**Background**

We are a small firm that builds remote-handling equipment to order, usually for one hot cell at a time. Our customers need a pair of through-wall master-slave manipulators: heavy duty, with extended reach. The operator stands in the gallery, looks through the shielding window and works inside the cell by hand. We expect to build 50 pairs a year.

**Goals**

- Each arm handles 23 kg in its tong and carries 440 N on a hook with the slave hanging plumb.
- The jaws reach at least 3.2 m from the cell-side shoulder. The operator's own up-and-down stroke is at least 800 mm.
- The slave follows the operator's hand, the operator feels the load, and handwork continues without power.
- The slave can be offset from the operator's arm: up to level, and at least 25° to either side.
- The tong grips objects up to 75 mm wide.
- An empty arm needs no more than 20 N at the handle to stay put, in any setting.
- Worn jaw faces are changed inside the cell. A whole arm can be removed without anyone entering it.

**Constraints**

- The wall is 914 mm thick. The two arms sit 840 mm apart, about 3,050 mm above the gallery floor.
- We supply the sleeves that are cast into the wall. The hole through the concrete may be up to 310 mm in diameter.
- Each arm gets 24 V DC, 8 A, on the gallery side. Nothing electric may be in the cell, and materials there must tolerate radiation.
- A pair with its sleeves weighs at most 750 kg.
- A pair should cost us no more than €90,000 to make.
- We are a precision machine shop. Our mills take nothing longer than 1.3 m, and we do not cast lead.

---

**What the load does at full reach**

1. **Load case.** The 23 kg payload weighs 226 N. The slave wrist lies 1,698 mm below its shoulder at rest. Adding 920 mm of hand stroke, 860 mm of powered extension and 215 mm to the jaws gives 3.69 m. With the slave level, the load asks 226 × 3.69 = 834 N m. The extended stages add about 140 N m (an estimate), so I design for 970 N m.

2. **Mechanical link.** Servo joints would put motors and sensors in the cell, and would stop with the power. I use tapes, ropes and rods at one to one. Seven motions are driven by hand: two swings, Z, azimuth, elevation, twist and grip. Motors only offset the slave.

**Getting 970 N m through the wall**

3. **Sideways swing.** The through tube itself turns, on two rings of three cam followers. It is aluminium, 200 × 5 mm.

4. **Fore-and-aft swing.** Tapes suit the wrist but not this moment. Two tie rods on 76 mm cranks carry it.
   - With the slave level, the upper rod's arm is 50 mm. The index jack can put 1.09 kN m there, so the rod pulls 1,090 / 0.050 = 22 kN. Its M16 studs see 22,000 / 157 = 140 MPa.
   - The rod also pushes, with up to 7 kN (an estimate). At 25 mm diameter and 1,725 mm between pins it buckles at about 12 kN. A 16 mm rod would buckle at 2 kN.
   - The lower rod is 16 mm, so it is left only to pull. A sprung take-up in it removes the play.

5. **The rods set the sleeve.** The upper rod reaches 76 + 12.5 = 88.5 mm from the axis, and its passages reach 90 mm. That leads to the 200 mm tube, 216 mm steel races, 22 mm followers and a 264 mm sleeve bore. The sleeve is 280 mm outside. A longer crank would ease the rods, but each millimetre adds two to the hole.

6. **Removal from the gallery.** The cell-side ring is not fastened to the sleeve. Three stay rods tie it to the front ring. With the slave level and six screws out, the whole arm draws into the gallery.

**Offsetting the slave on 8 A**

7. **Two self-locking screw jacks** hold their setting without power. Each takes 6 A, so a relay board runs one axis at a time.
   - Raising: 16 kN on 68 mm with the slave level gives 1.09 kN m against 0.97.
   - Sideways: 6 kN on at least 118 mm gives 0.71 kN m. The payload at 45° asks 226 × 3.69 × sin 45° = 590 N m.
   - At its longest arm, 170 mm, this jack makes 1.02 kN m. Each of the two 10 mm pins at the tube's front end then takes 5.2 kN, or about 140 MPa on the 3.7 mm of wall that its full diameter meets.

8. **Powered extension.** One sliding stage with the whole stroke would be about 2.1 m long when shut. I use two. In the gallery, a sheave carriage drops 430 mm and pays out 860 mm of every line but one. The rope that draws out the middle tube passes under the carriage and the other lines pass over it, so line tension stays off the lift chains. The 12 N m gearmotor gives 950 N at the carriage and 475 N at the slave.

**A telescope without plastic**

9. Acetal guides stay in the gallery. In the cell, each stage runs on two sets of four steel track rollers, on flats in the drawn profiles. At full reach the sets are still about 270 mm apart or more, with the middle tube's creep counted. The slave boom, 57 mm outside, sees about 45 MPa with the payload level and bends about 13 mm beyond its lower rollers.

**One wrist for both ends**

10. Master and slave share one wrist design, which halves the number of different parts and serves the cost aim. A level tong asks 226 × 0.215 = 49 N m. Two side gears share it, geared 52 to 15 on drums of 18 mm radius, which puts 390 N in a tape. The 15-tooth pinions then carry 0.93 kN on 8 mm of face, about 400 MPa at the root, so the spur gears are case-hardened. The bought mitre gears carry 1.9 kN on 5.9 mm, about 700 MPa, which case-hardened teeth don't endure for long: a larger set is needed.

11. The shells are hollow and curved, and 200 of each hand are needed a year. I have them investment-cast in A356 and machine only the seats and holes.

**Balancing with steel**

12. Every kilogram on the slave needs a counterweight, so the structure is mostly aluminium. The weights are steel: lead is ruled out by the shop and tungsten by the cost. Steel is bulkier, but the carrier is 598 mm across and leaves 242 mm between upright arms.

13. Two 5.1 kg weights hidden in the guide tubes balance the Z stroke. Wrap-spring rod locks hold an empty arm's swings, and a lever clamps the wrist tapes. With the payload at full reach and 45° sideways, 4.4 kN on 117 mm gives 0.51 kN m against 0.69 with the stages' own weight; with the master 45° back it is 0.67 against 0.71. Stronger locks are needed.

**Making**

- Plates, brackets and cheeks: milled aluminium, with edge and cross holes made in jigs.
- Guide tubes: 1,724 mm long, too long for the mill. They are sawn, and their slotted ends are separate plugs. The through tube, 1,369 mm, is sawn too, and its end holes are drilled in a jig.
- Booms, trunk and middle tube: drawn extrusions, sawn to length.
- Sheaves, azimuth rings and drums: turned.
- Weights: sawn from bar or flame-cut from plate.
- Chassis, retainers and covers: laser-cut sheet, folded where needed.
- Jacks, motor, rod locks, chains, mitre gears and bearings: bought.

**Assembly and service**

1. Weld the flanges to the sleeve, for casting in.
2. Slide in the through tube with both roller rings, from the gallery.
3. Fit the weight collar, index ring, head plate and sideways jack.
4. Build the slave's shoulder, then the weight carrier with its rods and second jack.
5. Build the master on the bench and hang it between its cheeks.
6. Fit the slave telescope, wrists, handle and tong.
7. String and tension the lines. Fit the counterweights and locks.
8. Wire the relay box to the jacks, the Z motor and the plug on the front ring. A coiled cord serves the handle.
9. Trim the balance with the sliding cap weights, then proof-load.

**Check against the brief**

- 23 kg payload: missed until the larger mitre gears, stronger rod locks and overspeed brakes are designed, and then to be tested. The jacks' margins rest on an estimate: raising, the arm shrinks to 64 mm, or 1.03 kN m against 0.97; sideways, 0.71 kN m meets 590 + 140 × sin 45° = 690 N m. The stages must be weighed, and stronger jacks fitted if these fall short. Lifting by hand takes the full 226 N with the slave hanging, and (226 × 2.77 + 140) / 1.75 = 440 N with it level, the powered extension out and the hand stroke up. Each swing and the Z stroke need an overspeed brake, not yet sized, to check a handle that slips. A plain damper that holds 226 N to 0.5 m/s would drag with 90 N at 0.2 m/s and spoil the feel.
- 440 N on the hook: to be tested. The hook sees about 105 MPa. The Z drive's rated 475 N does not also cover the moving stages, so it lifts this load only on its 725 N peak, which the motor's maker must allow for a 19 s run.
- Reach 3.2 m: met, 3.64 m right and 3.69 m left.
- Hand stroke 800 mm: met, 911 and 965 mm as the down stops are set.
- Follows the hand, load felt, works unpowered: met by layout. Friction is to be tested.
- Offset to level: met, 90°. A switch cuts the jack 2° before the slave's upper stop. With the stop at 90° the jack would end at 88°, so the stop stands at 92°. From there to the lower stop a 106 mm crank would ask 170.4 mm of the jack's 170 mm stroke; the crank is 105 mm and asks 168.8 mm. At either stop the jack is within 1 mm of its end, so the shut and open lengths of the bought one must be checked.
- Offset 25° sideways: met, 30°.
- Grip 75 mm: met, 83 mm.
- 20 N to hold an empty arm: missed. With both indexes at zero the unbalance is about 4 N m. No weight follows the powered extension, and with it fully out and the slave level the figure is about 140 N m, or 80 N at the handle. The rod locks must then be shut. Both moments are estimates. The carrier's 33 kg of weights must slide outward along their arms as the extension runs out, by 140 / (33 × 9.81) = 0.43 m, and need a drive for it. The Z weights don't follow the slave's tilt, so the force along the hand stroke must be measured with the slave level too.
- Jaw faces changed in the cell: not shown. They clip on by two pegs and strip off in a forked fixture, which isn't drawn yet; the tong's opening spring must overcome the ball plungers.
- Removal without entry: met by layout. The levelled slave reaches about 108 mm from the tube's axis, the sleeve's bore 132 mm.
- Wall, spacing and height: met, 914, 840 and 3,046 mm. Arms swung toward each other can touch. Rubber buffers must keep a hand's width between the masters. The carriers' weights, 299 mm out and 462 mm up, need buffers too: they meet overhead once both arms swing 17° outward, or 8° with the weights slid out by 0.43 m. The tubes' upper weights, 125 mm out and 670 mm up, meet at about 27°. Arms at unequal fore-and-aft swings meet at other places, so where the buffers go is still to be worked out.
- Hole 310 mm: met, 280 mm.
- 24 V, 8 A: met, 6 A on one axis at a time.
- Nothing electric in the cell: met, all motors, switches and wiring are in the gallery.
- Radiation: to be tested. The EPDM jaw pads and their glue, the epoxy under the rear race, the wrist's retaining compound, the thread locker and the bearing grease are all exposed.
- 750 kg: missed with shielding. Estimates run from 660 to 710 kg, and the inserts add about 220. Could the limit leave them out?
- €90,000: not costed. The shared wrist, cast shells, steel weights and bought jacks serve it. The parts list must be priced before release.

Other trade-offs: the middle tube creeps 47 mm over the whole raising range (an estimate). The sleeve has no gas seal and no shielding insert. Radiation and dust would reach the operator through it, so every arm must have both. Matching the concrete takes 914 × 2.3 / 7.85 = 270 mm of steel, both in the through tube and round it, about 110 kg an arm if solid. The lines and tie rods need open ways through it, so the dose behind these must be calculated for each cell.

The model that follows doesn't yet have the overspeed brakes, the stronger rod locks, the larger mitre gears, the jaw-face fixture, the sliding weights with their drive, the buffers, the gas seals or the shielding inserts. All of them hold up its release.

design.py (build123d, millimetres) builds the pieces and their assembly, and ends with product, the parts list, where each made piece names the folder of its shop programs. Its other words: bodies: what moves as one, the first standing still; cables: drawn only; order: each copy with the way it comes from, and how far; show: about six seconds of the product at work; stands: false if it is held, hung or bolted down; yearly: how many are made in a year; spec: the ratings, loads, sizes and flows of such a product. Part 1 of 5:

FILE: design.py
"""A pair of through-wall master-slave manipulators, heavy duty, extended reach."""

import functools
import math
from collections import defaultdict
from contextlib import contextmanager

from build123d import *


# ---------------------------------------------------------------- sizes
# Each unit's frame: origin on the shoulder axis, x along the wall, y into the cell, z up along the arm.

MOUNT_HEIGHT, UNIT_SPACING, WALL_Y = 1596.2, 840, 600  # z = 0 is the handles' lowest point, 1450 over the gallery's floor
WALL = 914
ROLL, TILT = 15.5, 12.5
CARRIER_ANGLE = {"left": 73, "right": 64}
ELEVATION, TWIST = 45, 17

# Ranges, from the upright position
X_SWING, X_INDEX = 45, 30
Y_SWING, Y_INDEX = (-45, 20), (-15, 92)
AZIMUTH, ELEVATION_RANGE, TWIST_RANGE = 175, (-30, 120), 155
PAYLOAD, HOOK_LOAD = 23, 440  # kg in the tong, newtons on the hook
CARRIAGE_TRAVEL = 430

# Bearings sit in M7 bores, and stop pins in undersize reamed holes, this much under their size
TIGHT, DRIVEN = 0.01, 0.03

# Tapes and sheaves
LANE, TAPE_D = 11, 3  # the four wrist tapes, 4.76 x 0.13 of cobalt spring alloy, are drawn as round lines
ROPE_D, RETURN_D, GRIP_D = 3.2, 2.4, 2  # stainless wire ropes 7 x 19: Z index, Z return, grip
SHEAVE_R, SHEAVE_RIM, SHEAVE_W, TAPE_GROOVE, ROPE_RIM, ROPE_GROOVE = 25, 28.5, 10, 5, 27, 3.5
SHEAVE_BEARING, ROPE_SHEAVE_BEARING, SLAVE_SHEAVE_BEARING = (12, 21, 5), (12, 16, 10), (20, 26, 10)  # 6801, HK1210 and HK2010
SHEAVE_FORK, FORK_AXLE_Z, FORK_FOOT_X = (32, 20, 54), 44, 10.5
TERMINAL_SLEEVE, TERMINAL_THREAD, TERMINAL_OUT, ROPE_STOPS = 25, 45, 38, {ROPE_D: (6.4, 10), RETURN_D: (5, 8)}
PULLEY_R, PULLEY_RIM = 17, 20
SPLICE_Z, TURNBUCKLE_L, CLIP_L, SWIVEL_X, SWIVEL_D, SWIVEL_L = -985, 46, 20, 56, 26, 46
SPLICE_L = TURNBUCKLE_L + 2 * (CLIP_L + 1)
GRIP_SPLICE_Z = SPLICE_Z - 30
AXLE_D, LONG_AXLE, SHORT_AXLE = 12, 119, 76
WIDE_BANK, NARROW_BANK = 4.5 * LANE + 0.2, 2.5 * LANE + 0.2  # half the room for nine and for five sheaves

# Wall sleeve and through tube
SLEEVE_D, SLEEVE_WALL = 280, 8
FLANGE_D, FLANGE_T, FLANGE_BOLT_R = 330, 12, 151
ROLLER_RING_T, CELL_RING_T, THRUST_T, COLLAR_T, COLLAR_R = 25, 12, 2, 20, 122
TUBE_D, TUBE_WALL, TUBE_END_Y = 200, 5, 1800
TUBE_ROLLER_D, TUBE_ROLLER_ANGLES, ECCENTRIC, ECCENTRIC_STUD = 22, (90, 225, 315), (13, 10), 23  # cam followers KRE22
RACE_D, RACE_W, STAY_D, STAY_R, STAY_THREAD = 216, 30, 10, 120, 20
SPIGOT, SPIGOT_SCREW_Y, SPIGOT_ANGLES, SPIGOT_PINS, ROD_WAY_R = 30, 15, (45, 135, 225, 315), (0, 180), 90
X_STOP_R, X_STOP_D = 140, 12
X_LOCK_EYE, X_LOCK_BLOCK = (240, 160), (300, 243)  # radius, angle
UPPER_WEIGHT, UPPER_WEIGHT_Z, UPPER_BOLT_X = (250, 110, 110), 615, 30
RING_Y = WALL_Y - FLANGE_T - ROLLER_RING_T
COLLAR_Y = RING_Y - THRUST_T - COLLAR_T
CELL_RING_Y = WALL_Y + WALL - CELL_RING_T
STAY_L = WALL + FLANGE_T + STAY_THREAD + 9

# Head and X index
HEAD_Y, HEAD_T, HEAD_BORE = 360, 25, 214
SLEW_BORE, SLEW_D, SLEW_T, SLEW_INNER_R, SLEW_OUTER_R = 180, 255, 26, 98, 120
CRANK_T = 20
X_JACK_FOOT, X_JACK_CRANK = (266, -228), (170, -126.6)  # on the head: x, z; on the tube: radius, angle
JACK_SHUT, JACK_STROKE, JACK_EYE, JACK_ROD_EYE, JACK_D, JACK_PIN_D = 290, 170, 50, 20, 46, 16
CHEEK_X, CHEEK_T, CHEEK_NOSE, CHEEK_ROOT, CHEEK_SCREWS, CHEEK_SCREW_SINK = 141, 20, 36, 90, (-60, 0, 60), 5
SHOULDER_SPACER = 26, 8
LOWER_WEIGHT, LOWER_WEIGHT_Z = (190, 60, 70), -438
TUBE_START_Y = HEAD_Y + HEAD_T + SLEW_T + CRANK_T

# Weight carrier and Y index
CARRIER_Y, CARRIER_SHAFT_D, CARRIER_END_D, HUB_R, HUB_PIN_D, ARM_PIN_D = 215, 40, 30, 32, 12, 8
ARM_X, ARM_T, ARM_W, SPACER = 194, 20, 110, 35
BLOCK, BLOCK_Z, BLOCK_BOLT_Y = (70, 156, 100), 297, 30
CAP, CAP_CHAMFER, CAP_BOLT_Y, CLAMP_T = (100, 168, 65), (20, 9), 28, 18
TIE_R, TIE_ANGLE, WEB_T, TIE_D, TIE_PIN_D, TIE_SCREW_X = 76, -41, 18, 16, 20, 55
UPPER_TIE_D, TIE_STUD_L, TIE_NUT_H = 25, 60, 8
ROD_END, ROD_THREAD, BALL_W, TAKE_UP, TAKE_UP_THREAD = 62, 28, 40, 52, 24
Y_CRANK_R, Y_CRANK_ANGLE, Y_JACK_FOOT, LINK_PIN = 105, 50.5, (-62, -374), (27, -305)
Y_CRANK_T, FORK_FLOOR, FORK_SCREW_X, LEVER_T, LEVER_BUSH_D = 38, 30, 14.5, 10, 46
SLAVE_Y = 1940
Y_SWITCH_R, Y_SWITCH_LEAD = 45, 2  # the switches act so many degrees before the slave's stops

# Master
GUIDE_X, GUIDE_D, GUIDE_WALL, SOCKET = 97, 50, 4, 8
PLATE_X, PLATE_T, PLATE_BACK = 124, 15, 60
TOP_Z, TOP_T, TOP_FRONT, TOP_SCREW_Y = 598, 20, -56, (-35, 40)
BOTTOM_Z, BRACKET_T = -1262, 36
PIVOT_Z, PIVOT_H, PIVOT_IN, PIVOT_BAR = -125, 50, 88, (30, 50)
PIVOT_SCREWS, BANK_SCREW_Z, BANK_CHEEK_T = ((-45, -85), (38, -100)), (-87, -113), 10
IDLER, BOTTOM_BANK = (-11, -62), (-79, -21)
PLUG_H, PLUG_SPIGOT, PLUG_PULLEY, PLUG_SCREW_X, PLUG_ANGLE = 76, 22, (14, 48), 11, 35
Z_WEIGHT_D, Z_WEIGHT_L, Z_WEIGHT_Z, SHOE_T = 40, 520, -1100, 8
Y_STOP_Y, Y_STOP_D, Z_STOP_Y, Z_STOP_D = 42, 16, -45, 12
SIDE_WEIGHT, SIDE_WEIGHT_AT = (70, 90, 104), (-20, -171)
TOP_WEIGHT, TOP_WEIGHT_AT, TOP_WEIGHT_SCREW = (2 * PLATE_X - 0.2, 80, 250), (67, 465), (42, 70)
FRONT_WEIGHT, FRONT_WEIGHT_Z, FRONT_WEIGHT_SCREW = (250, 130, 60), 76, (90, 40)  # in the dark box; it balances the top weight about the shoulder
DOWN_STOP_Z, DOWN_STOP_T = {"left": -1182, "right": -1128}, 14
GUIDE_L = TOP_Z - BOTTOM_Z + 2 * SOCKET - 2 * PLUG_H
PLATE_MID = PLATE_X + PLATE_T / 2

# Z index
CHAIN_PITCH, CHAIN_X, DRIVE_CHAIN_X, CHAIN_LINKS = 6.35, 80, -96, 119  # ANSI 25 chain; links between the sprockets
LIFT_TEETH, WHEEL_TEETH, PINION_TEETH, SPROCKET_PIN_Z = 22, 30, 15, 4.7
COUPLING_D, COUPLING_L, COUPLING_SCREWS, MOTOR_FLAT = 28, 24, (6, 14), 4
CHAIN_Y, MOTOR_Y, PILLOW_H, PILLOW_X, PILLOW_T, PILLOW_SCREWS = -52, 30, 36, 52, 22, (8, 26)
MOTOR_X, MOUNT_T, MOTOR_D, MOTOR_L, MOTOR_BOLT_R, MOUNT_SCREW_Y = -8, 12, 52, 138, 20, 18
CARRIAGE, CARRIAGE_Z, WINDOW_H, CARRIAGE_ROLLER_Z = (184, 20, 124), 497, 74, 32
GUARD_X, GUARD_GAP, MAGNET_AT, CARRIAGE_HOLES, CARRIAGE_NOTCH = 60, 21, (-47, 45), (27, -50), (22, 12, 9)
ROLLER_X, ROLLER_HALF, CHAIN_LUG, CHAIN_SCREW = 62, 15, (68, 86, 15), (72, 9.5)
SHAFT_Z = TOP_Z + TOP_T + PILLOW_H
LOW_SPROCKET_Z = SHAFT_Z - CHAIN_LINKS * CHAIN_PITCH
ROPE_LANE, RETURN_LANE = -3, 3
ROPE_ANCHOR, TOP_SHEAVE = (ROPE_LANE * LANE, CHAIN_Y - SHEAVE_R), (ROPE_LANE * LANE, CHAIN_Y + 2 * SHEAVE_R)

# Relay box
BOX_W, BOX_H, BOX_Z, BOX_SHEET, BOX_POST, BOX_POST_X = 266, 298, 65, 1.2, 65, 120
CHASSIS_Y, CHASSIS_T, CHASSIS_SCREW_Z, GROMMET_AT = -110, 5, 120, (105, -118)
LABEL = (79, 55)
BOARD, BOARD_HOLES, BOARD_Z, BOARD_POST, BOARD_T = (170, 110), (80, 50), -46, 10, 1.6

# Booms and azimuth
BOOM_D, BOOM_BORE, BOOM_L, BOOM_END_Z, GROOVE_W, GROOVE_DEPTH = 57, 49, 1220, -1476, 10.1, 2.5
JOURNAL_D, RING_SEAT, RING_BEARING_W = 65, 85, 10
RING_HUB_D, RING_FLAT, RING_ROLLER_Z, RING_PEG_Z, RING_PIN_R = 76, 34, -68, -44, 46.5
BLOCK_ROLLERS, BLOCK_SCREWS, ROLLER_BLOCK = 8, 11, (32, 30, 10)
DRUM_H, DRUM_R, DRUM_SCREW_Z, DRUM_SCREWS, RETAINER_X = 30, 36, 7, (30, 150), 54
POST, POST_PULLEY_Z, AZIMUTH_PULLEY = (16, 12, 50), 40, (55, -52)
HEAD_BASE, HEAD_H, HEAD_AXLE_Z, HEAD_ROLLER_Z, RETURN_EAR = 22, 92, 53, (38, 78), (33, -72)
CAP_LIP, CAP_SOCKET, CAP_SCREW_Z = 6, 28, -17
CORD_BLOCK_Z = 14
BOOM_BUSH_D, BOOM_BUSH_H = 61, 18
BOOM_TOP_Z = BOOM_END_Z + BOOM_L
BOOM_HEAD_Z = BOOM_TOP_Z - CAP_LIP

# Locks
LOCK_BAR_Y, LOCK_BAR_T, LOCK_BAR_Z, LOCK_LEG_X = -102.5, 12, 15, 48
CLAMP_PIVOT, CLAMP_H, CLAMP_SPRING_X, CLAMP_GAP, CLAMP_PAD = (53, -116), 25, -58, 3.5, (20, 16, 4)
LAND_W, LAND_H = 5, 1.5
REST_X, REST_W, REST_SCREW_Z = 100, 12, (11.5, 19.5)
CAM_R, CAM_THROW, CAM_PIN_Z, LEVER_Z, LEVER_L, LEVER_SWING, WAVE_GAP = 11, 3, 11, -26, 190, 90, 0.6
SPINDLE_AT = -44, LOCK_BAR_Y - CLAMP_GAP - LOCK_BAR_T - CAM_R - CAM_THROW
LOCK_BLOCK, LOCK_ROD_Z, LOCK_ROD_D, LOCK_ROD_L, LOCK_EYE_T, LOCK_LIFT = (35, 32, 74), 31.9, 12, 530, 25, 2.6
LOCK_POST_D, LOCK_POST_H = 20, 27
Y_LOCK_BLOCK, Y_LOCK_EYE = (14, -305), (300, -62)
PULL_X, PULL_Y, PULL_Z, PULL_SCREW_Y = 147, (-9, 15), -58, 12
LAMP_BOX, LAMP_BOX_AT, LAMP_SCREW_X = (56, 40, 44), (-130, -32), (-84, -98)
LAMPS, LAMP_BOX_SCREWS = ((-14, 8), (-3, -7), (10, 8)), ((-22, -16), (22, 16))
LAMP_L, STOP_BUTTON_AT, LAMP_CABLE_AT = 18, (2, -14), (-6, 10)

# Slave
TRUNK_D, TRUNK_WALL, TRUNK_TOP, TRUNK_BOTTOM, TRUNK_SCREWS = 110, 3, -110, -1308, (0, 90, 270)
MIDDLE_D, MIDDLE_WALL, MIDDLE_TOP, MIDDLE_BOTTOM = 90, 2.5, -220, -1460
SLAVE_BOOM_L, SLAVE_END_Z, SLAVE_GROOVE_W = 1290, -1620, 10.6  # the grooves take torque only
TRACKS, TRUNK_TRACK, MIDDLE_TRACKS, BOOM_TRACK = (45, 135, 225, 315), 50.5, (40, 44), 27.5  # the flats that the rollers run on: angles, distances from the axis
BIG_ROLLER, SMALL_ROLLER = (8, 24, 15, 40), (5, 16, 12, 28)  # NATR8 and NATR5: bore, outside, width; their pins' length
SOCKET_Z, SOCKET_H, SOCKET_SCREW_Y, ROPE_WAY = -100, 60, 45, (-42.5, 44.5)
SLAVE_PIN_D = 20
SLAVE_PLATE_T, SLAVE_CHEEK_X, SLAVE_CHEEK_T, SLAVE_CHEEK_SCREW = 15, 66, 15, 25
TRUNK_COLLAR_Z, TRUNK_COLLAR_H, TRUNK_COLLAR_TOP, TRUNK_ROLLER_Z, TRUNK_SCREW_Z = -1286, 66, 30, -49, -11
PISTON_SPIGOT, PISTON_PIN_Z, PISTON_PLATE, PISTON_ROLLER_Z = 25, -12, (37, 47), 60
SWIVEL_BEARING, SLAVE_CAP_LIP, BOOM_PISTON_T, BOOM_PISTON_ROLLER_Z = (55, 72, 9), 4, 15, 25  # 6811
SLAVE_RING_BLOCK_Z, SLAVE_RING_FOOT, SLAVE_RING_D, SLAVE_RING_ROLLER_Z = -56, -80, 88, -89
BOSS_H, RETURN_R, EXTEND_R, SLAVE_PULLEY_Y = 18, 39.5, 48, -64
HOOK_AT, HOOK_R, HOOK_SECTION = (43, -12), 8, (6, 10)
BOOM_PISTON_Z = SLAVE_END_Z + SLAVE_BOOM_L + SLAVE_CAP_LIP

# Wrist, from the boom's end
WRIST_AXIS, WRIST_DRUM, WRIST_KNEE, WRIST_HALF, WRIST_FLOOR, WRIST_WALL = (42, -78), (0, -27), (11.5, -51.5), 28.5, 22.5, 3.5
PINION_Z, IDLER_Z, SIDE_Z, MODULE, BACKLASH, FACE_W, MITRE_Z, MITRE_MODULE = 15, 34, 52, 1, 0.12, 8, 20, 1.5
GEAR_X, GEAR_W, DRUM_FLOOR, DRUM_RIM, DRUM_GAP, EAR_SCREW_Z = 16.7, 5, 18, 19.2, 1.2, (7, 17)
MITRE_HUB, MITRE_KEY, KEY_ANGLE, WRIST_SEAT, JOURNAL, DRUM_HEX, TAPE_GROOVES, ANCHOR_SINK = 22, 3, 171, 21 - TIGHT, 12, 8.5, (4.5, 10.3), 3
IDLER_BEARING, SIDE_RECESS = (8, 12, 8), 45  # HK0808
GRIP_PULLEY_R, GRIP_PULLEY_RIM, GRIP_PULLEY_W, YOKE_PULLEY, KNEE_PULLEY = 7.5, 7.9, 4, (8, 0.5), (27, -35.5)
NECK_D, TOOL_FACE, TOOL_PILOT, TOOL_SCREW_Y, PEG_R, PEG_X = 26, 66, 24, 16.5, 20, 11
FACE_X = GEAR_X + GEAR_W - FACE_W

# Tong and handle, from the tool flange. A fork's angle is its slope toward the wrist: both linkages gain leverage as they shut.
TOOL_BASE, TOOL_GAP, LINK_Y, LINK_T, PIN_D, ROD_COLLAR = 14, 7.5, 2.2, 5, 4, (-17, -13.5)
TONG_CRANK_X, TONG_PIVOT_Z, TONG_SWING, TONG_LINK, TONG_OPEN, TONG_OFFSET = 28, 57, 50, 60, 60, (-10, 13)
TONG_HALF, TONG_BORE, TONG_PILOT, TONG_FLOOR, TONG_STEM = 11.5, 18, 15, -12, 26
JAW_Z, JAW_L, JAW_T, JAW_W, JAW_FACE_T, JAW_FACE_W, NOTCH, PAD_T, JAW_PEG, JAW_PEGS = 34, 40, 10, 20, 7, 24, (12, 3.5), 2, (5, 16), ((0, 13), (-5.5, -13))
HANDLE_CRANK_X, HANDLE_PIVOT_Z, HANDLE_FORK, HANDLE_SWING, HANDLE_STEM, HANDLE_GUIDE = 36, 112, 21, (51, -2), 83, 42
HANDLE_PLATE_T, FINGER_AT, FINGER_D = 3, (16, -63), 30
HANDLE_SCREWS, PALM_SCREWS, EYE_SCREWS, EYE_X = (12, 20.5), (14, 138), (6.5, 72), 19
BUTTONS, PALM_FRONT, PALM_EDGE = ((-19, 157), (0, 160), (19, 157)), 18, 5
PAWL_Z, PAWL_D, PAWL_LIFT, PAWL_BLOCK_T, RATCHET_PITCH, RATCHET_DEPTH, RATCHET_TEETH = 47.5, 4, 3, 9, 2.5, 1, range(-6, 12)
HANDLE_PIN_Z, *HANDLE_SLOT = (HANDLE_PIVOT_Z - HANDLE_CRANK_X * math.tan(math.radians(a)) for a in (HANDLE_FORK, *HANDLE_SWING))
TONG_SLOT = TONG_PIVOT_Z - TONG_CRANK_X * math.tan(math.radians(TONG_SWING)), TONG_PIVOT_Z
TONG_PIN_Z = TONG_PIVOT_Z - HANDLE_PIN_Z + HANDLE_SLOT[0]
TONG_FORK = math.degrees(math.atan((TONG_PIVOT_Z - TONG_PIN_Z) / TONG_CRANK_X))
TONG_ANGLE = TONG_OPEN - TONG_FORK

# ---------------------------------------------------------------- features
X, Y, Z = Vector(1, 0, 0), Vector(0, 1, 0), Vector(0, 0, 1)
AXES = {"x": X, "y": Y, "z": Z}
PLANES = {"x": Plane.YZ, "y": Plane.XZ, "z": Plane.XY}
PITCH = {2.5: 0.45, 3: 0.5, 4: 0.7, 5: 0.8, 6: 1, 8: 1.25, 10: 1.5, 12: 1.75, 16: 2}
CLEAR = {3: 3.4, 4: 4.5, 5: 5.5, 6: 6.6, 8: 9, 10: 11, 12: 13, 16: 17}
CUT = Mode.SUBTRACT


def polar(radius, angle, centre=(0, 0)):
    return centre[0] + radius * math.cos(math.radians(angle)), centre[1] + radius * math.sin(math.radians(angle))


def circle_of(radius, count, first=0):
    return [polar(radius, first + k * 360 / count) for k in range(count)]


def both(a, b):
    return [(-a, b), (a, b)]


def corners(a, b):
    return both(a, -b) + both(a, b)


def heading(a, b):
    return math.degrees(math.atan2(b[1] - a[1], b[0] - a[0]))


def spot(axis, pair, along):
    """The point that lies at pair across an axis and so far along it."""
    return PLANES[axis].from_local_coords(tuple(pair)) + AXES[axis] * along


def closed(runs):
    """A face from runs of one point or of three (an arc), joined by straight lines."""
    edges = []
    for run, following in zip(runs, runs[1:] + runs[:1]):
        if len(run) == 3:
            edges.append(Edge.make_three_point_arc(*run))
        if (Vector(run[-1]) - Vector(following[0])).length > 1e-6:
            edges.append(Edge.make_line(run[-1], following[0]))
    face = Face(Wire(edges))
    return face if face.normal_at().Z > 0 else -face


def outline(*points, chamfered=False):
    """A polygon; a third number rounds that corner, or chamfers it."""
    runs = []
    for before, here, after in zip(points[-1:] + points[:-1], points, points[1:] + points[:1]):
        corner = Vector(here[:2])
        back, on = (Vector(before[:2]) - corner).normalized(), (Vector(after[:2]) - corner).normalized()
        if len(here) == 2:
            runs.append([corner])
        elif chamfered:
            runs += [[corner + back * here[2]], [corner + on * here[2]]]
        else:
            half = math.radians(back.get_angle(on)) / 2
            leg, rise = here[2] / math.tan(half), here[2] / math.sin(half) - here[2]
            runs.append([corner + back * leg, corner + (back + on).normalized() * rise, corner + on * leg])
    return closed(runs)


def oblong(a0, a1, b0, b1, radius=0):
    return outline(*[(a, b, radius) if radius else (a, b) for a, b in ((a0, b0), (a1, b0), (a1, b1), (a0, b1))])


def disc(d, centre=(0, 0)):
    return Face(Wire.make_circle(d / 2, Plane((*centre, 0))))


def tangent(a, b):
    """The heading of a line from wheel a to wheel b; a wheel is (a, b, radius), and the line turns left round it if the radius is positive."""
    return heading(a, b) - math.degrees(math.asin((b[2] - a[2]) / math.dist(a[:2], b[:2])))


def on_wheel(wheel, way):
    return polar(wheel[2], way - 90, wheel)


def wrap(wheel, way_in, way_out):
    return (way_out - way_in) % 360 if wheel[2] > 0 else -((way_in - way_out) % 360)


def belt(*wheels):
    """The outline that a belt takes round wheels, anticlockwise."""
    runs = []
    for before, here, after in zip(wheels[-1:] + wheels[:-1], wheels, wheels[1:] + wheels[:1]):
        way = tangent(before, here)
        turn = wrap(here, way, tangent(here, after))
        runs.append([on_wheel(here, way + turn * share) for share in (0, 0.5, 1)] if here[2] else [here[:2]])
    return closed(runs)


def blended(radius, first, *others, less=()):
    """Faces joined, or cut away, with the inside corners rounded for the cutter."""
    face = first.fuse(*others) if others else first
    face = (face.cut(*less) if less else face).faces()[0]
    inside = lambda v: sum(face.is_inside(Vector(v) + Vector(polar(0.2, 15 * k + 4))) for k in range(24)) > 13
    hollow = [v for v in face.outer_wire().vertices() if inside(v)]
    return face.fillet_2d(radius, hollow) if hollow else face


def slab(face, axis, a, b, mode=Mode.ADD):
    """Extrudes an outline along an axis, from a to b."""
    return extrude((PLANES[axis] * face).translate(AXES[axis] * a), abs(b - a), dir=AXES[axis] * math.copysign(1, b - a), mode=mode)


def turned(*profile, mode=Mode.ADD):
    """Revolves points (radius, z, chamfer) about z."""
    return revolve(Plane.XZ * outline(*profile, chamfered=True), Axis.Z, mode=mode)


def rods(d, starts, way, length):
    return [Solid.make_cylinder(d / 2, length, Plane(start, z_dir=way)) for start in starts]


def bore(d, axis, spots, a, b, mode=CUT):
    add(rods(d, [spot(axis, s, a) for s in spots], AXES[axis] * (b - a), abs(b - a)), mode=mode)


def boss(d, axis, spots, a, b):
    bore(d, axis, spots, a, b, Mode.ADD)


def sink(d, axis, spots, mouth, toward):
    """A 90 degree countersink, d across."""
    way = AXES[axis] * math.copysign(1, toward - mouth)
    depth = abs(toward - mouth)
    add([Solid.make_cone(d / 2, d / 2 - depth, depth, Plane(spot(axis, s, mouth), z_dir=way)) for s in spots], mode=CUT)


def seat(d, axis, spots, mouth, end):
    """A fitting bore with a lead-in chamfer."""
    bore(d, axis, spots, mouth, end)
    sink(d + 1, axis, spots, mouth, mouth + math.copysign(0.5, end - mouth))


def tap(m, axis, spots, mouth, end):
    """A blind tapped hole, drilled three pitches deeper."""
    bore(m, axis, spots, mouth, end)
    bore(m - PITCH[m], axis, spots, end, end + math.copysign(3 * PITCH[m], end - mouth))


def countersunk(m, axis, spots, mouth, end):
    bore(CLEAR[m], axis, spots, mouth, end)
    sink(2.24 * m, axis, spots, mouth, mouth + math.copysign((2.24 * m - CLEAR[m]) / 2, end - mouth))


def radial(d, axis, angles, level, inner, outer):
    """Holes toward the axis, from one radius to another."""
    add([rod for a in angles for rod in rods(d, [spot(axis, polar(inner, a), level)], spot(axis, polar(1, a), 0), outer - inner)], mode=CUT)


def gear_outline(teeth, module, backlash):
    """Involute teeth of 20 degrees, the first on the x axis."""
    pitch = teeth * module / 2
    base, root, tip = pitch * math.cos(math.radians(20)), pitch - 1.25 * module, pitch + module
    involute = lambda r: math.tan(math.acos(min(base / r, 1))) - math.acos(min(base / r, 1))
    half = lambda r: math.degrees((math.pi * module / 2 - backlash) / (2 * pitch) + involute(pitch) - involute(r))
    low = max(base, root)
    flank, runs = [low, (2 * low + tip) / 3, tip], []
    for k in range(teeth):
        at = k * 360 / teeth
        runs += [[polar(root, at - half(low))], [polar(r, at - half(r)) for r in flank], [polar(r, at + half(r)) for r in flank[::-1]], [polar(root, at + half(low))]]
    return closed(runs)


# ---------------------------------------------------------------- wall sleeve and through tube
def make_wall_sleeve():
    with BuildPart() as part:
        boss(SLEEVE_D, "y", [(0, 0)], 0, WALL + 2 * FLANGE_T)
        bore(SLEEVE_D - 2 * SLEEVE_WALL, "y", [(0, 0)], 0, WALL + 2 * FLANGE_T)
    return part.part


def make_sleeve_flange():
    with BuildPart() as part:
        boss(FLANGE_D, "z", [(0, 0)], 0, FLANGE_T)
        bore(SLEEVE_D, "z", [(0, 0)], 0, FLANGE_T)
        bore(10, "z", circle_of(FLANGE_BOLT_R, 6), 0, FLANGE_T)
    return part.part


def tube_rollers():
    return [polar((RACE_D + TUBE_ROLLER_D) / 2, a) for a in TUBE_ROLLER_ANGLES]


STAYS = circle_of(STAY_R, 3, 30)


def roller_ring(shape, thickness):
    slab(shape, "y", 0, thickness)
    bore(TUBE_D + 6, "y", [(0, 0)], 0, thickness)
    bore(ECCENTRIC[0] + 0.02, "y", tube_rollers(), 0, thickness)


def make_cell_ring():
    """Is milled to suit its sleeve's bore, lies in it and is tied to the front ring: with the slave levelled and that ring's six screws out, the whole unit draws into the gallery."""
    with BuildPart() as part:
        roller_ring(disc(SLEEVE_D - 2 * SLEEVE_WALL - 0.6), CELL_RING_T)
        bore(CLEAR[STAY_D], "y", STAYS, 0, CELL_RING_T)
    return part.part


def make_stay_rod():
    with BuildPart() as part:
        threaded_rod(STAY_D, STAY_L)
    return part.part


def make_tube_race():
    """The steel track of three rollers."""
    with BuildPart() as part:
        bush(RACE_D, TUBE_D + 0.2, RACE_W)
    return part.part


def make_front_ring():
    """The roller ring on the operator's side carries the X stop, the X lock and the supply plug."""
    lock = polar(*X_LOCK_BLOCK)
    with BuildPart() as part:
        roller_ring(blended(20, disc(FLANGE_D), belt((*polar(100, X_LOCK_BLOCK[1]), 50), (*lock, 24))), ROLLER_RING_T)
        bore(RACE_D + 2, "y", [(0, 0)], ROLLER_RING_T, ROLLER_RING_T - THRUST_T)
        bore(25, "y", tube_rollers(), 0, ROLLER_RING_T - CELL_RING_T)
        bore(STAY_D, "y", STAYS, 0, ROLLER_RING_T)
        bore(CLEAR[10], "y", circle_of(FLANGE_BOLT_R, 6), 0, ROLLER_RING_T)
        bore(18, "y", circle_of(FLANGE_BOLT_R, 6), 0, 10.5)
        seat(X_STOP_D - DRIVEN, "y", [(0, -X_STOP_R)], 0, ROLLER_RING_T)
        countersunk(12, "y", [lock], ROLLER_RING_T, 0)
        bore(16, "y", [polar(215, X_LOCK_BLOCK[1])], 0, ROLLER_RING_T)
    return part.part


def make_thrust_ring():
    with BuildPart() as part:
        boss(RACE_D - 2, "z", [(0, 0)], 0, THRUST_T)
        bore(TUBE_D + 1, "z", [(0, 0)], 0, THRUST_T)
    return part.part


COLLAR_SCREW_X, COLLAR_EAR = 134, 24


def clamp_collar(*lugs):
    slab(blended(12, disc(2 * COLLAR_R), oblong(90, COLLAR_SCREW_X + 14, -COLLAR_EAR, COLLAR_EAR, 4), *lugs), "y", 0, COLLAR_T)
    bore(TUBE_D - 0.05, "y", [(0, 0)], 0, COLLAR_T)  # drawn shut
    slab(oblong(90, 160, -3.5, 3.5), "y", 0, COLLAR_T, CUT)
    bore(CLEAR[10], "z", [(COLLAR_SCREW_X, COLLAR_T / 2)], COLLAR_EAR, 3.5)
    bore(10, "z", [(COLLAR_SCREW_X, COLLAR_T / 2)], -3.5, -COLLAR_EAR)


def make_weight_collar():
    """Clamped on the tube: the arm of the upper X weight, the lock rod's lug and the two X stops."""
    stops = [oblong(100, X_STOP_R + 12, *sorted((s * X_STOP_D / 2, s * 28)), 3).rotate(Axis.Z, s * X_SWING - 90) for s in (-1, 1)]
    arm = belt((0, 0, 75), (0, UPPER_WEIGHT_Z, 50))
    with BuildPart() as part:
        clamp_collar(arm, belt((*polar(80, X_LOCK_EYE[1]), 36), (*polar(*X_LOCK_EYE), 20)), *stops)
        slab(belt((0, 200, 42), (0, UPPER_WEIGHT_Z - 105, 30)), "y", 0, COLLAR_T, CUT)
        bore(12, "y", both(UPPER_BOLT_X, UPPER_WEIGHT_Z), 0, COLLAR_T)
        countersunk(12, "y", [polar(*X_LOCK_EYE)], COLLAR_T, 0)
    return part.part


def make_through_tube():
    length = TUBE_END_Y - TUBE_START_Y
    with BuildPart() as part:
        boss(TUBE_D, "y", [(0, 0)], 0, length)
        bore(TUBE_D - 2 * TUBE_WALL, "y", [(0, 0)], 0, length)
        for level in (SPIGOT_SCREW_Y, length - SPIGOT_SCREW_Y):
            radial(CLEAR[8], "y", SPIGOT_ANGLES, level, 90, TUBE_D / 2)
            radial(10, "y", SPIGOT_PINS, level, 90, TUBE_D / 2)
    return part.part


def tube_spigot():
    """Two pins take the torque. The finishing cutter's offset is set to suit each tube's measured bore."""
    boss(TUBE_D - 2 * TUBE_WALL - 0.3, "y", [(0, 0)], 0, SPIGOT)
    radial(8, "y", SPIGOT_ANGLES, SPIGOT_SCREW_Y, 70, TUBE_D / 2)
    radial(10, "y", SPIGOT_PINS, SPIGOT_SCREW_Y, 55, TUBE_D / 2)


def make_index_crank():
    """Plugs the tube's front end, carries the index ring and is pushed round by the X jack."""
    pin = polar(*X_JACK_CRANK)
    with BuildPart() as part:
        slab(blended(12, disc(215), belt((*polar(70, X_JACK_CRANK[1]), 36), (*pin, 22))), "y", -CRANK_T, 0)
        tube_spigot()
        way = closed([[polar(r, mid + k * half) for k in (-1, 0, 1)] for r, mid, half in ((81, 0, 52), (ROD_WAY_R, 90, 32), (81, 180, 52), (ROD_WAY_R, 270, 32))])
        slab(way.fillet_2d(11, [v for v in way.vertices() if Vector(v).length > 85]), "y", -CRANK_T, SPIGOT, CUT)
        tap(8, "y", circle_of(SLEW_INNER_R, 6), -CRANK_T, -7)
        seat(JACK_PIN_D, "y", [pin], 0, -CRANK_T)
    return part.part


def make_cheek_plug():
    """Plugs the tube's far end and carries the slave's cheeks."""
    with BuildPart() as part:
        boss(TUBE_D, "y", [(0, 0)], -10, 0)
        tube_spigot()
        slab(oblong(-60, 60, -ROD_WAY_R, ROD_WAY_R, 55), "y", -10, SPIGOT, CUT)
        bore(CLEAR[8], "y", corners(SLAVE_CHEEK_X + SLAVE_CHEEK_T / 2, SLAVE_CHEEK_SCREW), -10, SPIGOT)
    return part.part


def make_slave_cheek():
    """The ends of the slave's two tie pins meet its two notches at the ends of the slave's swing."""
    root, notch = TUBE_END_Y + 10 - SLAVE_Y, -TIE_PIN_D / 2
    lowered, raised = (polar(s * TIE_R, 90 + TIE_ANGLE + angle) for s, angle in zip((-1, 1), Y_INDEX))
    with BuildPart() as part:
        slab(belt((0, 0, 29), (*raised, notch), (-76, 47, 5), (root, 45, 0), (root, -45, 0), (-82, -36, 5), (*lowered, notch)), "x", 0, SLAVE_CHEEK_T)
        seat(37 - TIGHT, "x", [(0, 0)], 0, 12)
        bore(31, "x", [(0, 0)], 12, SLAVE_CHEEK_T)
        tap(8, "y", [(SLAVE_CHEEK_T / 2, s * SLAVE_CHEEK_SCREW) for s in (-1, 1)], root, root + 22)
    return part.part


def weight(size):
    """Counterweights are sawn from steel bar, as the shop casts no lead."""
    Box(*size)


def make_upper_weight():
    with BuildPart() as part:
        weight(UPPER_WEIGHT)
        bore(CLEAR[12], "y", both(UPPER_BOLT_X, 0), -UPPER_WEIGHT[1] / 2, UPPER_WEIGHT[1] / 2)
    return part.part


# ---------------------------------------------------------------- head
LOWER_WEIGHTS = [LOWER_WEIGHT_Z - k * (LOWER_WEIGHT[2] + 1) for k in range(4)]


def make_head_plate():
    """Carries the cheeks, the outer index ring, the X jack's foot and the lower weights."""
    side = CHEEK_X + CHEEK_T
    with BuildPart() as part:
        slab(belt((0, 0, 138), (12 - side, CHEEK_ROOT - 10, 14), (10 - side, 10 - CHEEK_ROOT, 14), (-165, -250, -115), (0, LOWER_WEIGHTS[-1], 40),
                  (120, -250, -68), (*X_JACK_FOOT, 28), (225, -20, 24), (side - 12, CHEEK_ROOT - 10, 14)), "y", 0, HEAD_T)
        slab(outline((180, -20, 14), (148, -140, 14), (242, -186, 12)), "y", 0, HEAD_T, CUT)
        bore(HEAD_BORE, "y", [(0, 0)], 0, HEAD_T)
        bore(CLEAR[8], "y", circle_of(SLEW_OUTER_R, 6, 30), 0, HEAD_T)
        screws = [p for z in CHEEK_SCREWS for p in both(CHEEK_X + CHEEK_T / 2, z)]
        bore(CLEAR[10], "y", screws, 0, HEAD_T)
        bore(17, "y", screws, HEAD_T, HEAD_T - CHEEK_SCREW_SINK)
        bore(CLEAR[16], "y", [X_JACK_FOOT], 0, HEAD_T)
        bore(10, "y", [(0, z) for z in LOWER_WEIGHTS], 0, HEAD_T)
    return part.part


def make_lower_weight():
    with BuildPart() as part:
        weight(LOWER_WEIGHT)
        bore(CLEAR[10], "y", [(0, 0)], -LOWER_WEIGHT[1] / 2, LOWER_WEIGHT[1] / 2)
    return part.part


JACK_POST = TUBE_START_Y + (JACK_ROD_EYE - JACK_EYE) / 2 - HEAD_Y - HEAD_T


def make_jack_post():
    with BuildPart() as part:
        r, end = JACK_PIN_D / 2, JACK_POST + JACK_EYE
        turned((0, 0), (20, 0, 1), (20, JACK_POST, 1), (r, JACK_POST), (r, end, 0.6), (0, end))
        tap(16, "z", [(0, 0)], 0, 20)
        tap(10, "z", [(0, 0)], end, end - 20)
    return part.part


CHEEK_EDGE = (0, 0, CHEEK_NOSE), (HEAD_Y, CHEEK_ROOT, 0)
Y_SWITCHES = [polar(Y_SWITCH_R, 90 + angle, (CARRIER_Y, 0)) for angle in (Y_INDEX[0] + Y_SWITCH_LEAD, Y_INDEX[1] - Y_SWITCH_LEAD)]


def make_master_cheek():
    with BuildPart() as part:
        slab(belt(CHEEK_EDGE[0], (HEAD_Y, -CHEEK_ROOT, 0), CHEEK_EDGE[1]), "x", 0, CHEEK_T)
        seat(42 - TIGHT, "x", [(0, 0)], CHEEK_T, 6)
        seat(47 - TIGHT, "x", [(CARRIER_Y, 0)], CHEEK_T, 6)
        bore(36, "x", [(0, 0)], 0, 6)
        bore(42, "x", [(CARRIER_Y, 0)], 0, 6)
        slab(belt((62, 0, 22), (150, 0, 33)), "x", CHEEK_T, 8, CUT)
        countersunk(12, "x", [(Y_LOCK_EYE[0], s * Y_LOCK_EYE[1]) for s in (-1, 1)], 0, CHEEK_T)
        bore(8, "x", Y_SWITCHES, 0, CHEEK_T)
        tap(10, "y", [(CHEEK_T / 2, z) for z in CHEEK_SCREWS], HEAD_Y, HEAD_Y - 24)
    return part.part


def bush(d, bore_d, length):
    turned((bore_d / 2, 0, 0.3), (d / 2, 0, 0.5), (d / 2, length, 0.5), (bore_d / 2, length, 0.3))


def make_shoulder_spacer():
    with BuildPart() as part:
        bush(SHOULDER_SPACER[0], 20.1, SHOULDER_SPACER[1])
    return part.part


def make_shoulder_seat():
    """The pivot screw's shoulder seats on it, which keeps the screw's tip off the guide tube."""
    with BuildPart() as part:
        bush(SHOULDER_SPACER[0], 16.1, SHOULDER_SPACER[1])
    return part.part


# ---------------------------------------------------------------- weight carrier
WEB_X = WIDE_BANK + WEB_T / 2
Y_JACK_X = LEVER_T + JACK_EYE / 2 - PLATE_X - PLATE_T


def make_carrier_shaft():
    half, step, r, end = ARM_X + ARM_T + 4, CHEEK_X - 1, CARRIER_SHAFT_D / 2, CARRIER_END_D / 2
    with BuildPart() as part:
        turned((0, -half), (end, -half, 1), (end, -step), (r, -step, 1), (r, step, 1), (end, step), (end, half, 1), (0, half))
        for z, angle in ((Y_JACK_X, Y_CRANK_ANGLE), (-WEB_X, TIE_ANGLE), (WEB_X, TIE_ANGLE)):
            radial(HUB_PIN_D, "z", [angle], z, -25, 25)
        bore(ARM_PIN_D, "x", [(0, s * (ARM_X + ARM_T / 2)) for s in (-1, 1)], -20, 20)
    return part.part


def pinned_hub(shape, thickness, shaft=CARRIER_SHAFT_D, pin=HUB_PIN_D):
    slab(shape, "x", -thickness / 2, thickness / 2)
    seat(shaft + 0.02, "x", [(0, 0)], thickness / 2, -thickness / 2)
    bore(pin, "y", [(0, 0)], -50, 50)


def make_tie_web():
    with BuildPart() as part:
        pinned_hub(belt((0, -TIE_R, 20), (0, 0, HUB_R), (0, TIE_R, 20), (0, 0, HUB_R)), WEB_T)
        seat(TIE_PIN_D + 0.02, "x", [(0, -TIE_R), (0, TIE_R)], WEB_T / 2, -WEB_T / 2)
        for s in (-1, 1):
            bore(5, "z", [(TIE_SCREW_X - WEB_X, 0)], s * TIE_R, s * (TIE_R + 20))
    return part.part


def make_jack_crank():
    """A fork, so that the jack's pin is in double shear."""
    gap = JACK_ROD_EYE / 2 + 0.3
    with BuildPart() as part:
        pinned_hub(belt((0, 0, HUB_R), (0, Y_CRANK_R, 18)), Y_CRANK_T)
        slab(oblong(-gap, gap, FORK_FLOOR, Y_CRANK_R + 40, 6.5), "y", -40, 40, CUT)
        bore(JACK_PIN_D + 0.02, "x", [(0, Y_CRANK_R)], -Y_CRANK_T / 2, Y_CRANK_T / 2)
        bore(5, "z", both(FORK_SCREW_X, 0), Y_CRANK_R, Y_CRANK_R + 19)
    return part.part


BLOCK_MID = BLOCK_Z + BLOCK[2] / 2


def make_carrier_arm():
    top, half = BLOCK_Z + BLOCK[2], ARM_W / 2
    with BuildPart() as part:
        pinned_hub(belt((0, 0, 38), (half - 20, BLOCK_Z - 20, 20), (half - 4, top - 4, 4), (4 - half, top - 4, 4), (20 - half, BLOCK_Z - 20, 20)), ARM_T, CARRIER_END_D, ARM_PIN_D)
        slab(belt((0, 75, 18), (0, BLOCK_Z - 55, 28)), "x", -ARM_T / 2, ARM_T / 2, CUT)
        bore(CLEAR[10], "x", both(BLOCK_BOLT_Y, BLOCK_MID), -ARM_T / 2, ARM_T / 2)
        bore(6.1, "x", [(0, Y_SWITCH_R)], -ARM_T / 2, 3 - ARM_T / 2)
    return part.part


def make_weight_clamp():
    with BuildPart() as part:
        Box(CLAMP_T, ARM_W + 20, BLOCK[2])
        bore(10, "x", both(BLOCK_BOLT_Y, 0), -CLAMP_T / 2, CLAMP_T / 2)
    return part.part


def make_carrier_weight():
    half, top = BLOCK[0] / 2, BLOCK[2] / 2
    with BuildPart() as part:
        weight(BLOCK)
        bore(CLEAR[10], "x", both(BLOCK_BOLT_Y, 0), -half, half)
        bore(18, "x", both(BLOCK_BOLT_Y, 0), half, half - 11)
        tap(10, "z", [(0, s * CAP_BOLT_Y) for s in (-1, 1)], top, top - 28)
    return part.part


def make_cap_weight():
    """Slides on its slot to trim the balance."""
    (wide, long, high), (run, drop) = CAP, CAP_CHAMFER
    with BuildPart() as part:
        slab(outline((-long / 2, 0), (long / 2, 0), (long / 2, high - drop), (long / 2 - run, high), (run - long / 2, high), (-long / 2, high - drop)), "x", -wide / 2, wide / 2)
        slab(belt((0, -CAP_BOLT_Y - 4, 7), (0, CAP_BOLT_Y + 4, 7)), "z", 0, high, CUT)
    return part.part


def make_shaft_spacer():
    """Is faced at assembly, to take the play out of the tapered bearings."""
    with BuildPart() as part:
        bush(35, CARRIER_END_D + 0.2, SPACER)
    return part.part


def make_cross_sleeve():
    with BuildPart() as part:
        bush(24, TIE_PIN_D + 0.1, WIDE_BANK - BALL_W / 2 - 0.1)
    return part.part


def make_index_lever():
    """Two of these ride on the carrier shaft, stay parallel to the master, and take the Y jack's foot between them."""
    with BuildPart() as part:
        slab(belt((0, 0, HUB_R + 2), (*Y_JACK_FOOT, 20), (*LINK_PIN, 18)), "x", 0, LEVER_T)
        seat(LEVER_BUSH_D, "x", [(0, 0)], 0, LEVER_T)
        bore(JACK_PIN_D + 0.02, "x", [Y_JACK_FOOT], 0, LEVER_T)
        bore(5, "y", [(LEVER_T / 2, Y_JACK_FOOT[1])], Y_JACK_FOOT[0], Y_JACK_FOOT[0] - 21)
        bore(12, "x", [LINK_PIN], 0, LEVER_T)
    return part.part


def make_lever_post():
    with BuildPart() as part:
        turned((0, 0), (10, 0, 0.5), (10, JACK_EYE, 0.5), (0, JACK_EYE))
        tap(10, "z", [(0, 0)], 0, 19)
        tap(10, "z", [(0, 0)], JACK_EYE, JACK_EYE - 19)
    return part.part


def make_lever_bush():
    r, seat_r, flange = CARRIER_SHAFT_D / 2 + 0.04, LEVER_BUSH_D / 2 + 0.03, (JACK_EYE - Y_CRANK_T) / 2 - 0.1
    with BuildPart() as part:
        turned((r, -flange, 0.3), (26, -flange, 0.3), (26, 0), (seat_r, 0), (seat_r, LEVER_T - 0.2, 0.5), (r, LEVER_T - 0.2, 0.3))
    return part.part


def make_index_link():
    with BuildPart() as part:
        slab(belt((0, 0, 13), (CARRIER_Y, 0, 13)), "z", 0, 14.6)
        seat(12.03, "z", [(0, 0), (CARRIER_Y, 0)], 14.6, 0)
    return part.part


def threaded_rod(d, length):
    turned((0, 0), (d / 2, 0, 0.8), (d / 2, length, 0.8), (0, length))


TIE_SPAN = SLAVE_Y - CARRIER_Y
TIE_START = ROD_END - ROD_THREAD + 2
TIE_ROD_L = TIE_SPAN - 2 * (ROD_END + TIE_NUT_H)
TIE_TAP = TIE_START + TIE_STUD_L - ROD_END - TIE_NUT_H + 4


def make_tie_rod():
    """Carries the slave's whole moment: it pulls with up to 22 kN and pushes with up to 7, and would buckle at 12."""
    with BuildPart() as part:
        boss(UPPER_TIE_D, "z", [(0, 0)], 0, TIE_ROD_L)
        tap(TIE_D, "z", [(0, 0)], 0, TIE_TAP)
        tap(TIE_D, "z", [(0, 0)], TIE_ROD_L, TIE_ROD_L - TIE_TAP)
    return part.part


HALF_ROD_L = TIE_SPAN / 2 - TIE_START - TAKE_UP + TAKE_UP_THREAD - 2


def make_half_tie_rod():
    """The lower tie rod only pulls: a soft take-up between its halves keeps the play out of the ball ends, and yields when the X index twists the pair."""
    with BuildPart() as part:
        threaded_rod(TIE_D, HALF_ROD_L)
    return part.part

# ---------------------------------------------------------------- sheaves and axles
def sheave(bearing, rim=SHEAVE_RIM, groove=TAPE_GROOVE):
    """A ball bearing stops on a shoulder; a needle bearing is as wide as the sheave."""
    _, d, width = bearing
    half, floor, r = SHEAVE_W / 2, SHEAVE_R - ROPE_D / 2, (d - TIGHT) / 2
    shoulder = [(r, -width / 2), (r - 1, -width / 2), (r - 1, -half)] if width < SHEAVE_W else [(r, -half)]
    turned(*shoulder, (rim, -half, 0.5), (rim, -groove / 2), (floor, -groove / 2), (floor, groove / 2), (rim, groove / 2), (rim, half, 0.5), (r, half, 0.5))


def make_sheave():
    with BuildPart() as part:
        sheave(SHEAVE_BEARING)
    return part.part


def make_slave_sheave():
    with BuildPart() as part:
        sheave(SLAVE_SHEAVE_BEARING)
    return part.part


def make_rope_sheave():
    with BuildPart() as part:
        sheave(ROPE_SHEAVE_BEARING, ROPE_RIM, ROPE_GROOVE)
    return part.part


def make_sheave_fork():
    gap = LANE / 2 + 0.1
    with BuildPart() as part:
        Box(*SHEAVE_FORK, align=(Align.CENTER, Align.CENTER, Align.MIN))
        slab(oblong(-gap, gap, FORK_AXLE_Z - ROPE_RIM - 4, 2 * FORK_AXLE_Z, 4.2), "y", -SHEAVE_FORK[1], SHEAVE_FORK[1], CUT)
        bore(AXLE_D, "x", [(0, FORK_AXLE_Z)], -SHEAVE_FORK[0] / 2, SHEAVE_FORK[0] / 2)
        tap(6, "z", both(FORK_FOOT_X, 0), 0, 17)
    return part.part


def make_lane_spacer():
    with BuildPart() as part:
        bush(15, AXLE_D + 0.1, LANE)
    return part.part


def axle(d, length):
    turned((0, -length / 2), (d / 2, -length / 2, 0.6), (d / 2, length / 2, 0.6), (0, length / 2))


def make_long_axle():
    with BuildPart() as part:
        axle(AXLE_D, LONG_AXLE)
    return part.part


def make_short_axle():
    with BuildPart() as part:
        axle(AXLE_D, SHORT_AXLE)
    return part.part


def make_guide_roller():
    """A spool that runs on the inner side of a guide tube."""
    half, reach, r = ROLLER_HALF - 0.1, GUIDE_X - ROLLER_X, GUIDE_D / 2 + 0.15
    rim = reach - math.sqrt(r * r - 12 * 12)
    with BuildPart() as part:
        revolve(Plane.XZ * closed([[(4.015, -half)], [(rim, -half)], [(rim, -12), (reach - r, 0), (rim, 12)], [(rim, half)], [(4.015, half)]]), Axis.Z)
    return part.part


# ---------------------------------------------------------------- master frame
def y_stops():
    """Where the two pins stand that meet the cheek's edges at the ends of the Y swing."""
    edge = (tangent(CHEEK_EDGE[1], CHEEK_EDGE[0]) - 90) % 360
    normals = [polar(1, edge - Y_SWING[0]), polar(1, -edge - Y_SWING[1])]
    return [(Y_STOP_Y, (CHEEK_NOSE + Y_STOP_D / 2 - Y_STOP_Y * y) / z) for y, z in normals]


TOP_WEIGHT_SCREWS = [(TOP_WEIGHT_SCREW[0], TOP_WEIGHT_AT[1] + s * TOP_WEIGHT_SCREW[1]) for s in (-1, 1)]
LIMIT_SWITCHES = [(MAGNET_AT[0], CARRIAGE_Z + MAGNET_AT[1] - drop) for drop in (0, CARRIAGE_TRAVEL)]
CARRIAGE_STOPS = [(Z_STOP_Y, CARRIAGE_Z - CARRIAGE_TRAVEL - (CARRIAGE[2] + Z_STOP_D) / 2), (Z_STOP_Y, CARRIAGE_Z + (CARRIAGE[2] + Z_STOP_D) / 2)]


def side_plate(side):
    outer, mid = side * PLATE_T, side * PLATE_T / 2
    slab(outline((PLATE_BACK, TOP_Z), (TOP_FRONT, TOP_Z), (TOP_FRONT, 474, 7), (-68, 464, 3), (-68, 368, 3), (-36, 340, 20), (-36, 245, 20), (CHASSIS_Y, 205, 4), (CHASSIS_Y, -80, 4),
                 (-70, -100, 20), (-48, -185, 40), (-12, -235, 40), (-12, -328, 22), (40, -328, 22), (40, -215, 40), (PLATE_BACK, -175, 30)), "x", 0, outer)
    bore(16, "x", [(0, 0)], 0, outer)
    bore(10, "x", [SIDE_WEIGHT_AT], 0, outer)
    seat(Y_STOP_D - DRIVEN, "x", y_stops(), outer, 0)
    countersunk(8, "x", [*PIVOT_SCREWS, *TOP_WEIGHT_SCREWS], outer, 0)
    tap(6, "z", [(mid, y) for y in TOP_SCREW_Y], TOP_Z, TOP_Z - 18)
    tap(5, "y", [(mid, BOX_Z + s * CHASSIS_SCREW_Z) for s in (-1, 1)], CHASSIS_Y, CHASSIS_Y + 15)


def make_left_plate():
    with BuildPart() as part:
        side_plate(-1)
        bore(10, "x", [LINK_PIN], 0, -PLATE_T)
        seat(Z_STOP_D - DRIVEN, "x", CARRIAGE_STOPS, -PLATE_T, 0)
    return part.part


def make_right_plate():
    with BuildPart() as part:
        side_plate(1)
        bore(8, "x", LIMIT_SWITCHES, 0, PLATE_T)
        countersunk(12, "x", [Y_LOCK_BLOCK], 0, PLATE_T)
    return part.part


def make_side_weight():
    with BuildPart() as part:
        weight(SIDE_WEIGHT)
        bore(CLEAR[10], "x", [(0, 0)], -SIDE_WEIGHT[0] / 2, SIDE_WEIGHT[0] / 2)
    return part.part


def make_top_weight():
    """Lies between the side plates, as close behind the guide tubes as it can."""
    half = TOP_WEIGHT[0] / 2
    with BuildPart() as part:
        weight(TOP_WEIGHT)
        for s in (-1, 1):
            tap(8, "x", [(y - TOP_WEIGHT_AT[0], z - TOP_WEIGHT_AT[1]) for y, z in TOP_WEIGHT_SCREWS], s * half, s * (half - 18))
    return part.part


def make_front_weight():
    with BuildPart() as part:
        weight(FRONT_WEIGHT)
        tap(6, "z", corners(*FRONT_WEIGHT_SCREW), -FRONT_WEIGHT[2] / 2, 14 - FRONT_WEIGHT[2] / 2)
    return part.part


def slot_heading(side):
    """The guide tubes' pulley slots look inward and a little toward the operator."""
    return 270 - side * (90 - PLUG_ANGLE)


def plug_screws():
    return [polar(r, slot_heading(s), (s * GUIDE_X, 0)) for s in (-1, 1) for r in (-PLUG_SCREW_X, PLUG_SCREW_X)]


def weight_line(side):
    return polar(PLUG_PULLEY[0] + PULLEY_R, slot_heading(side), (side * GUIDE_X, 0))


def make_guide_tube():
    with BuildPart() as part:
        boss(GUIDE_D, "z", [(0, 0)], 0, GUIDE_L)
        bore(GUIDE_D - 2 * GUIDE_WALL, "z", [(0, 0)], 0, GUIDE_L)
        bore(6, "y", [(0, PLUG_SPIGOT / 2), (0, GUIDE_L - PLUG_SPIGOT / 2)], -GUIDE_D, GUIDE_D)
    return part.part


def make_guide_plug():  # the tubes are too long for the mill, so their slotted ends are pieces of their own
    """Ends a guide tube, takes its screws and carries the pulley of the Z weight's line."""
    r, spigot, end, (x, z) = GUIDE_D / 2, GUIDE_D / 2 - GUIDE_WALL - 0.15, PLUG_H + PLUG_SPIGOT, PLUG_PULLEY
    with BuildPart() as part:
        turned((0, 0), (r, 0, 0.5), (r, PLUG_H), (spigot, PLUG_H), (spigot, end, 1), (0, end))
        slab(belt((0, z - 18, 5.6), (0, z + 18, 5.6)), "x", x - PULLEY_RIM - 2, r, CUT)
        bore(4, "z", [(x - PULLEY_R, 0)], z, end)
        bore(6, "y", [PLUG_PULLEY], -r, r)
        for s in (-1, 1):
            bore(6, "y", [(0, PLUG_H + PLUG_SPIGOT / 2)], s * r, s * 8)
        tap(6, "z", both(PLUG_SCREW_X, 0), 0, 15)
    return part.part


def make_z_weight():
    with BuildPart() as part:
        boss(Z_WEIGHT_D, "z", [(0, 0)], 0, Z_WEIGHT_L)
        tap(10, "z", [(0, 0)], 0, 28)
        tap(10, "z", [(0, 0)], Z_WEIGHT_L, Z_WEIGHT_L - 28)
    return part.part


def make_weight_shoe():
    r = GUIDE_D / 2 - GUIDE_WALL - 0.2
    with BuildPart() as part:
        turned((CLEAR[10] / 2, 0), (r, 0, 0.5), (r, SHOE_T, 1), (CLEAR[10] / 2, SHOE_T))
    return part.part


def pillow_blocks():
    """Side, shaft's y and the way that the foot points."""
    return [(-1, CHAIN_Y, 1), (1, CHAIN_Y, 1), (-1, MOTOR_Y, -1)]


def pillow_screws():
    return [(s * (PILLOW_X + PILLOW_T / 2), y + way * d) for s, y, way in pillow_blocks() for d in PILLOW_SCREWS]


MOUNT_SCREWS = [(MOTOR_X - MOUNT_T / 2, MOTOR_Y + s * MOUNT_SCREW_Y) for s in (-1, 1)]


def make_top_plate():
    with BuildPart() as part:
        lug = belt((ROPE_ANCHOR[0], TOP_FRONT + 10, 16), (*ROPE_ANCHOR, 8))
        slab(blended(8, oblong(-PLATE_X - PLATE_T, PLATE_X + PLATE_T, TOP_FRONT, PLATE_BACK, 2), lug), "z", 0, TOP_T)
        for s in (-1, 1):
            slab(belt((s * CHAIN_X, -80, 6), (s * CHAIN_X, -30, 6)), "z", 0, TOP_T, CUT)
        bore(CLEAR[6], "z", [ROPE_ANCHOR, *[(TOP_SHEAVE[0] + s * FORK_FOOT_X, TOP_SHEAVE[1]) for s in (-1, 1)]], 0, TOP_T)
        seat(GUIDE_D + 0.1, "z", both(GUIDE_X, 0), 0, SOCKET)
        bore(CLEAR[6], "z", [*plug_screws(), *pillow_screws(), *[p for y in TOP_SCREW_Y for p in both(PLATE_MID, y)]], 0, TOP_T)
        bore(CLEAR[5], "z", MOUNT_SCREWS, 0, TOP_T)
    return part.part


def make_pivot_bracket():
    """Joins the side plates under the shoulder, and steadies the guide tubes."""
    inner, back = PIVOT_BAR
    with BuildPart() as part:
        slab(outline((-PLATE_X, -68, 3), (-PIVOT_IN, -68, 3), (-PIVOT_IN, inner, 11), (PIVOT_IN, inner, 11), (PIVOT_IN, -68, 3), (PLATE_X, -68, 3), (PLATE_X, back, 3), (-PLATE_X, back, 3)), "z", 0, PIVOT_H)
        bore(GUIDE_D + 0.2, "z", both(GUIDE_X, 0), 0, PIVOT_H)
        bore(CLEAR[5], "y", [p for z in BANK_SCREW_Z for p in both(WIDE_BANK + BANK_CHEEK_T / 2, z - PIVOT_Z)], inner, back)
        for s in (-1, 1):
            tap(8, "x", [(y, z - PIVOT_Z) for y, z in PIVOT_SCREWS], s * PLATE_X, s * (PLATE_X - 18))
            bore(6, "x", [(CHAIN_Y, LOW_SPROCKET_Z - PIVOT_Z)], s * PIVOT_IN, s * (PIVOT_IN + 14))
            bore(CLEAR[6], "x", [(CHAIN_Y, LOW_SPROCKET_Z - PIVOT_Z)], s * (PIVOT_IN + 14), s * PLATE_X)
        bore(5, "y", both((PIVOT_IN + PLATE_X) / 2, LOW_SPROCKET_Z), -68, CHAIN_Y)
    return part.part


def make_bank_cheek():
    back, half = PIVOT_BAR[0], BANK_CHEEK_T / 2
    with BuildPart() as part:
        slab(belt((0, 0, 14), (*IDLER, 14), (12, PIVOT_Z + 6, 4), (back, PIVOT_Z + 2, 0), (back, -60, 0)), "x", -half, half)
        seat(AXLE_D + 0.02, "x", [(0, 0), IDLER], half, -half)
        bore(5, "z", [(0, 0)], 0, 14)
        bore(5, "y", [(0, IDLER[1])], IDLER[0], IDLER[0] - 14)
        tap(5, "y", [(0, z) for z in BANK_SCREW_Z], back, back - 12)
    return part.part
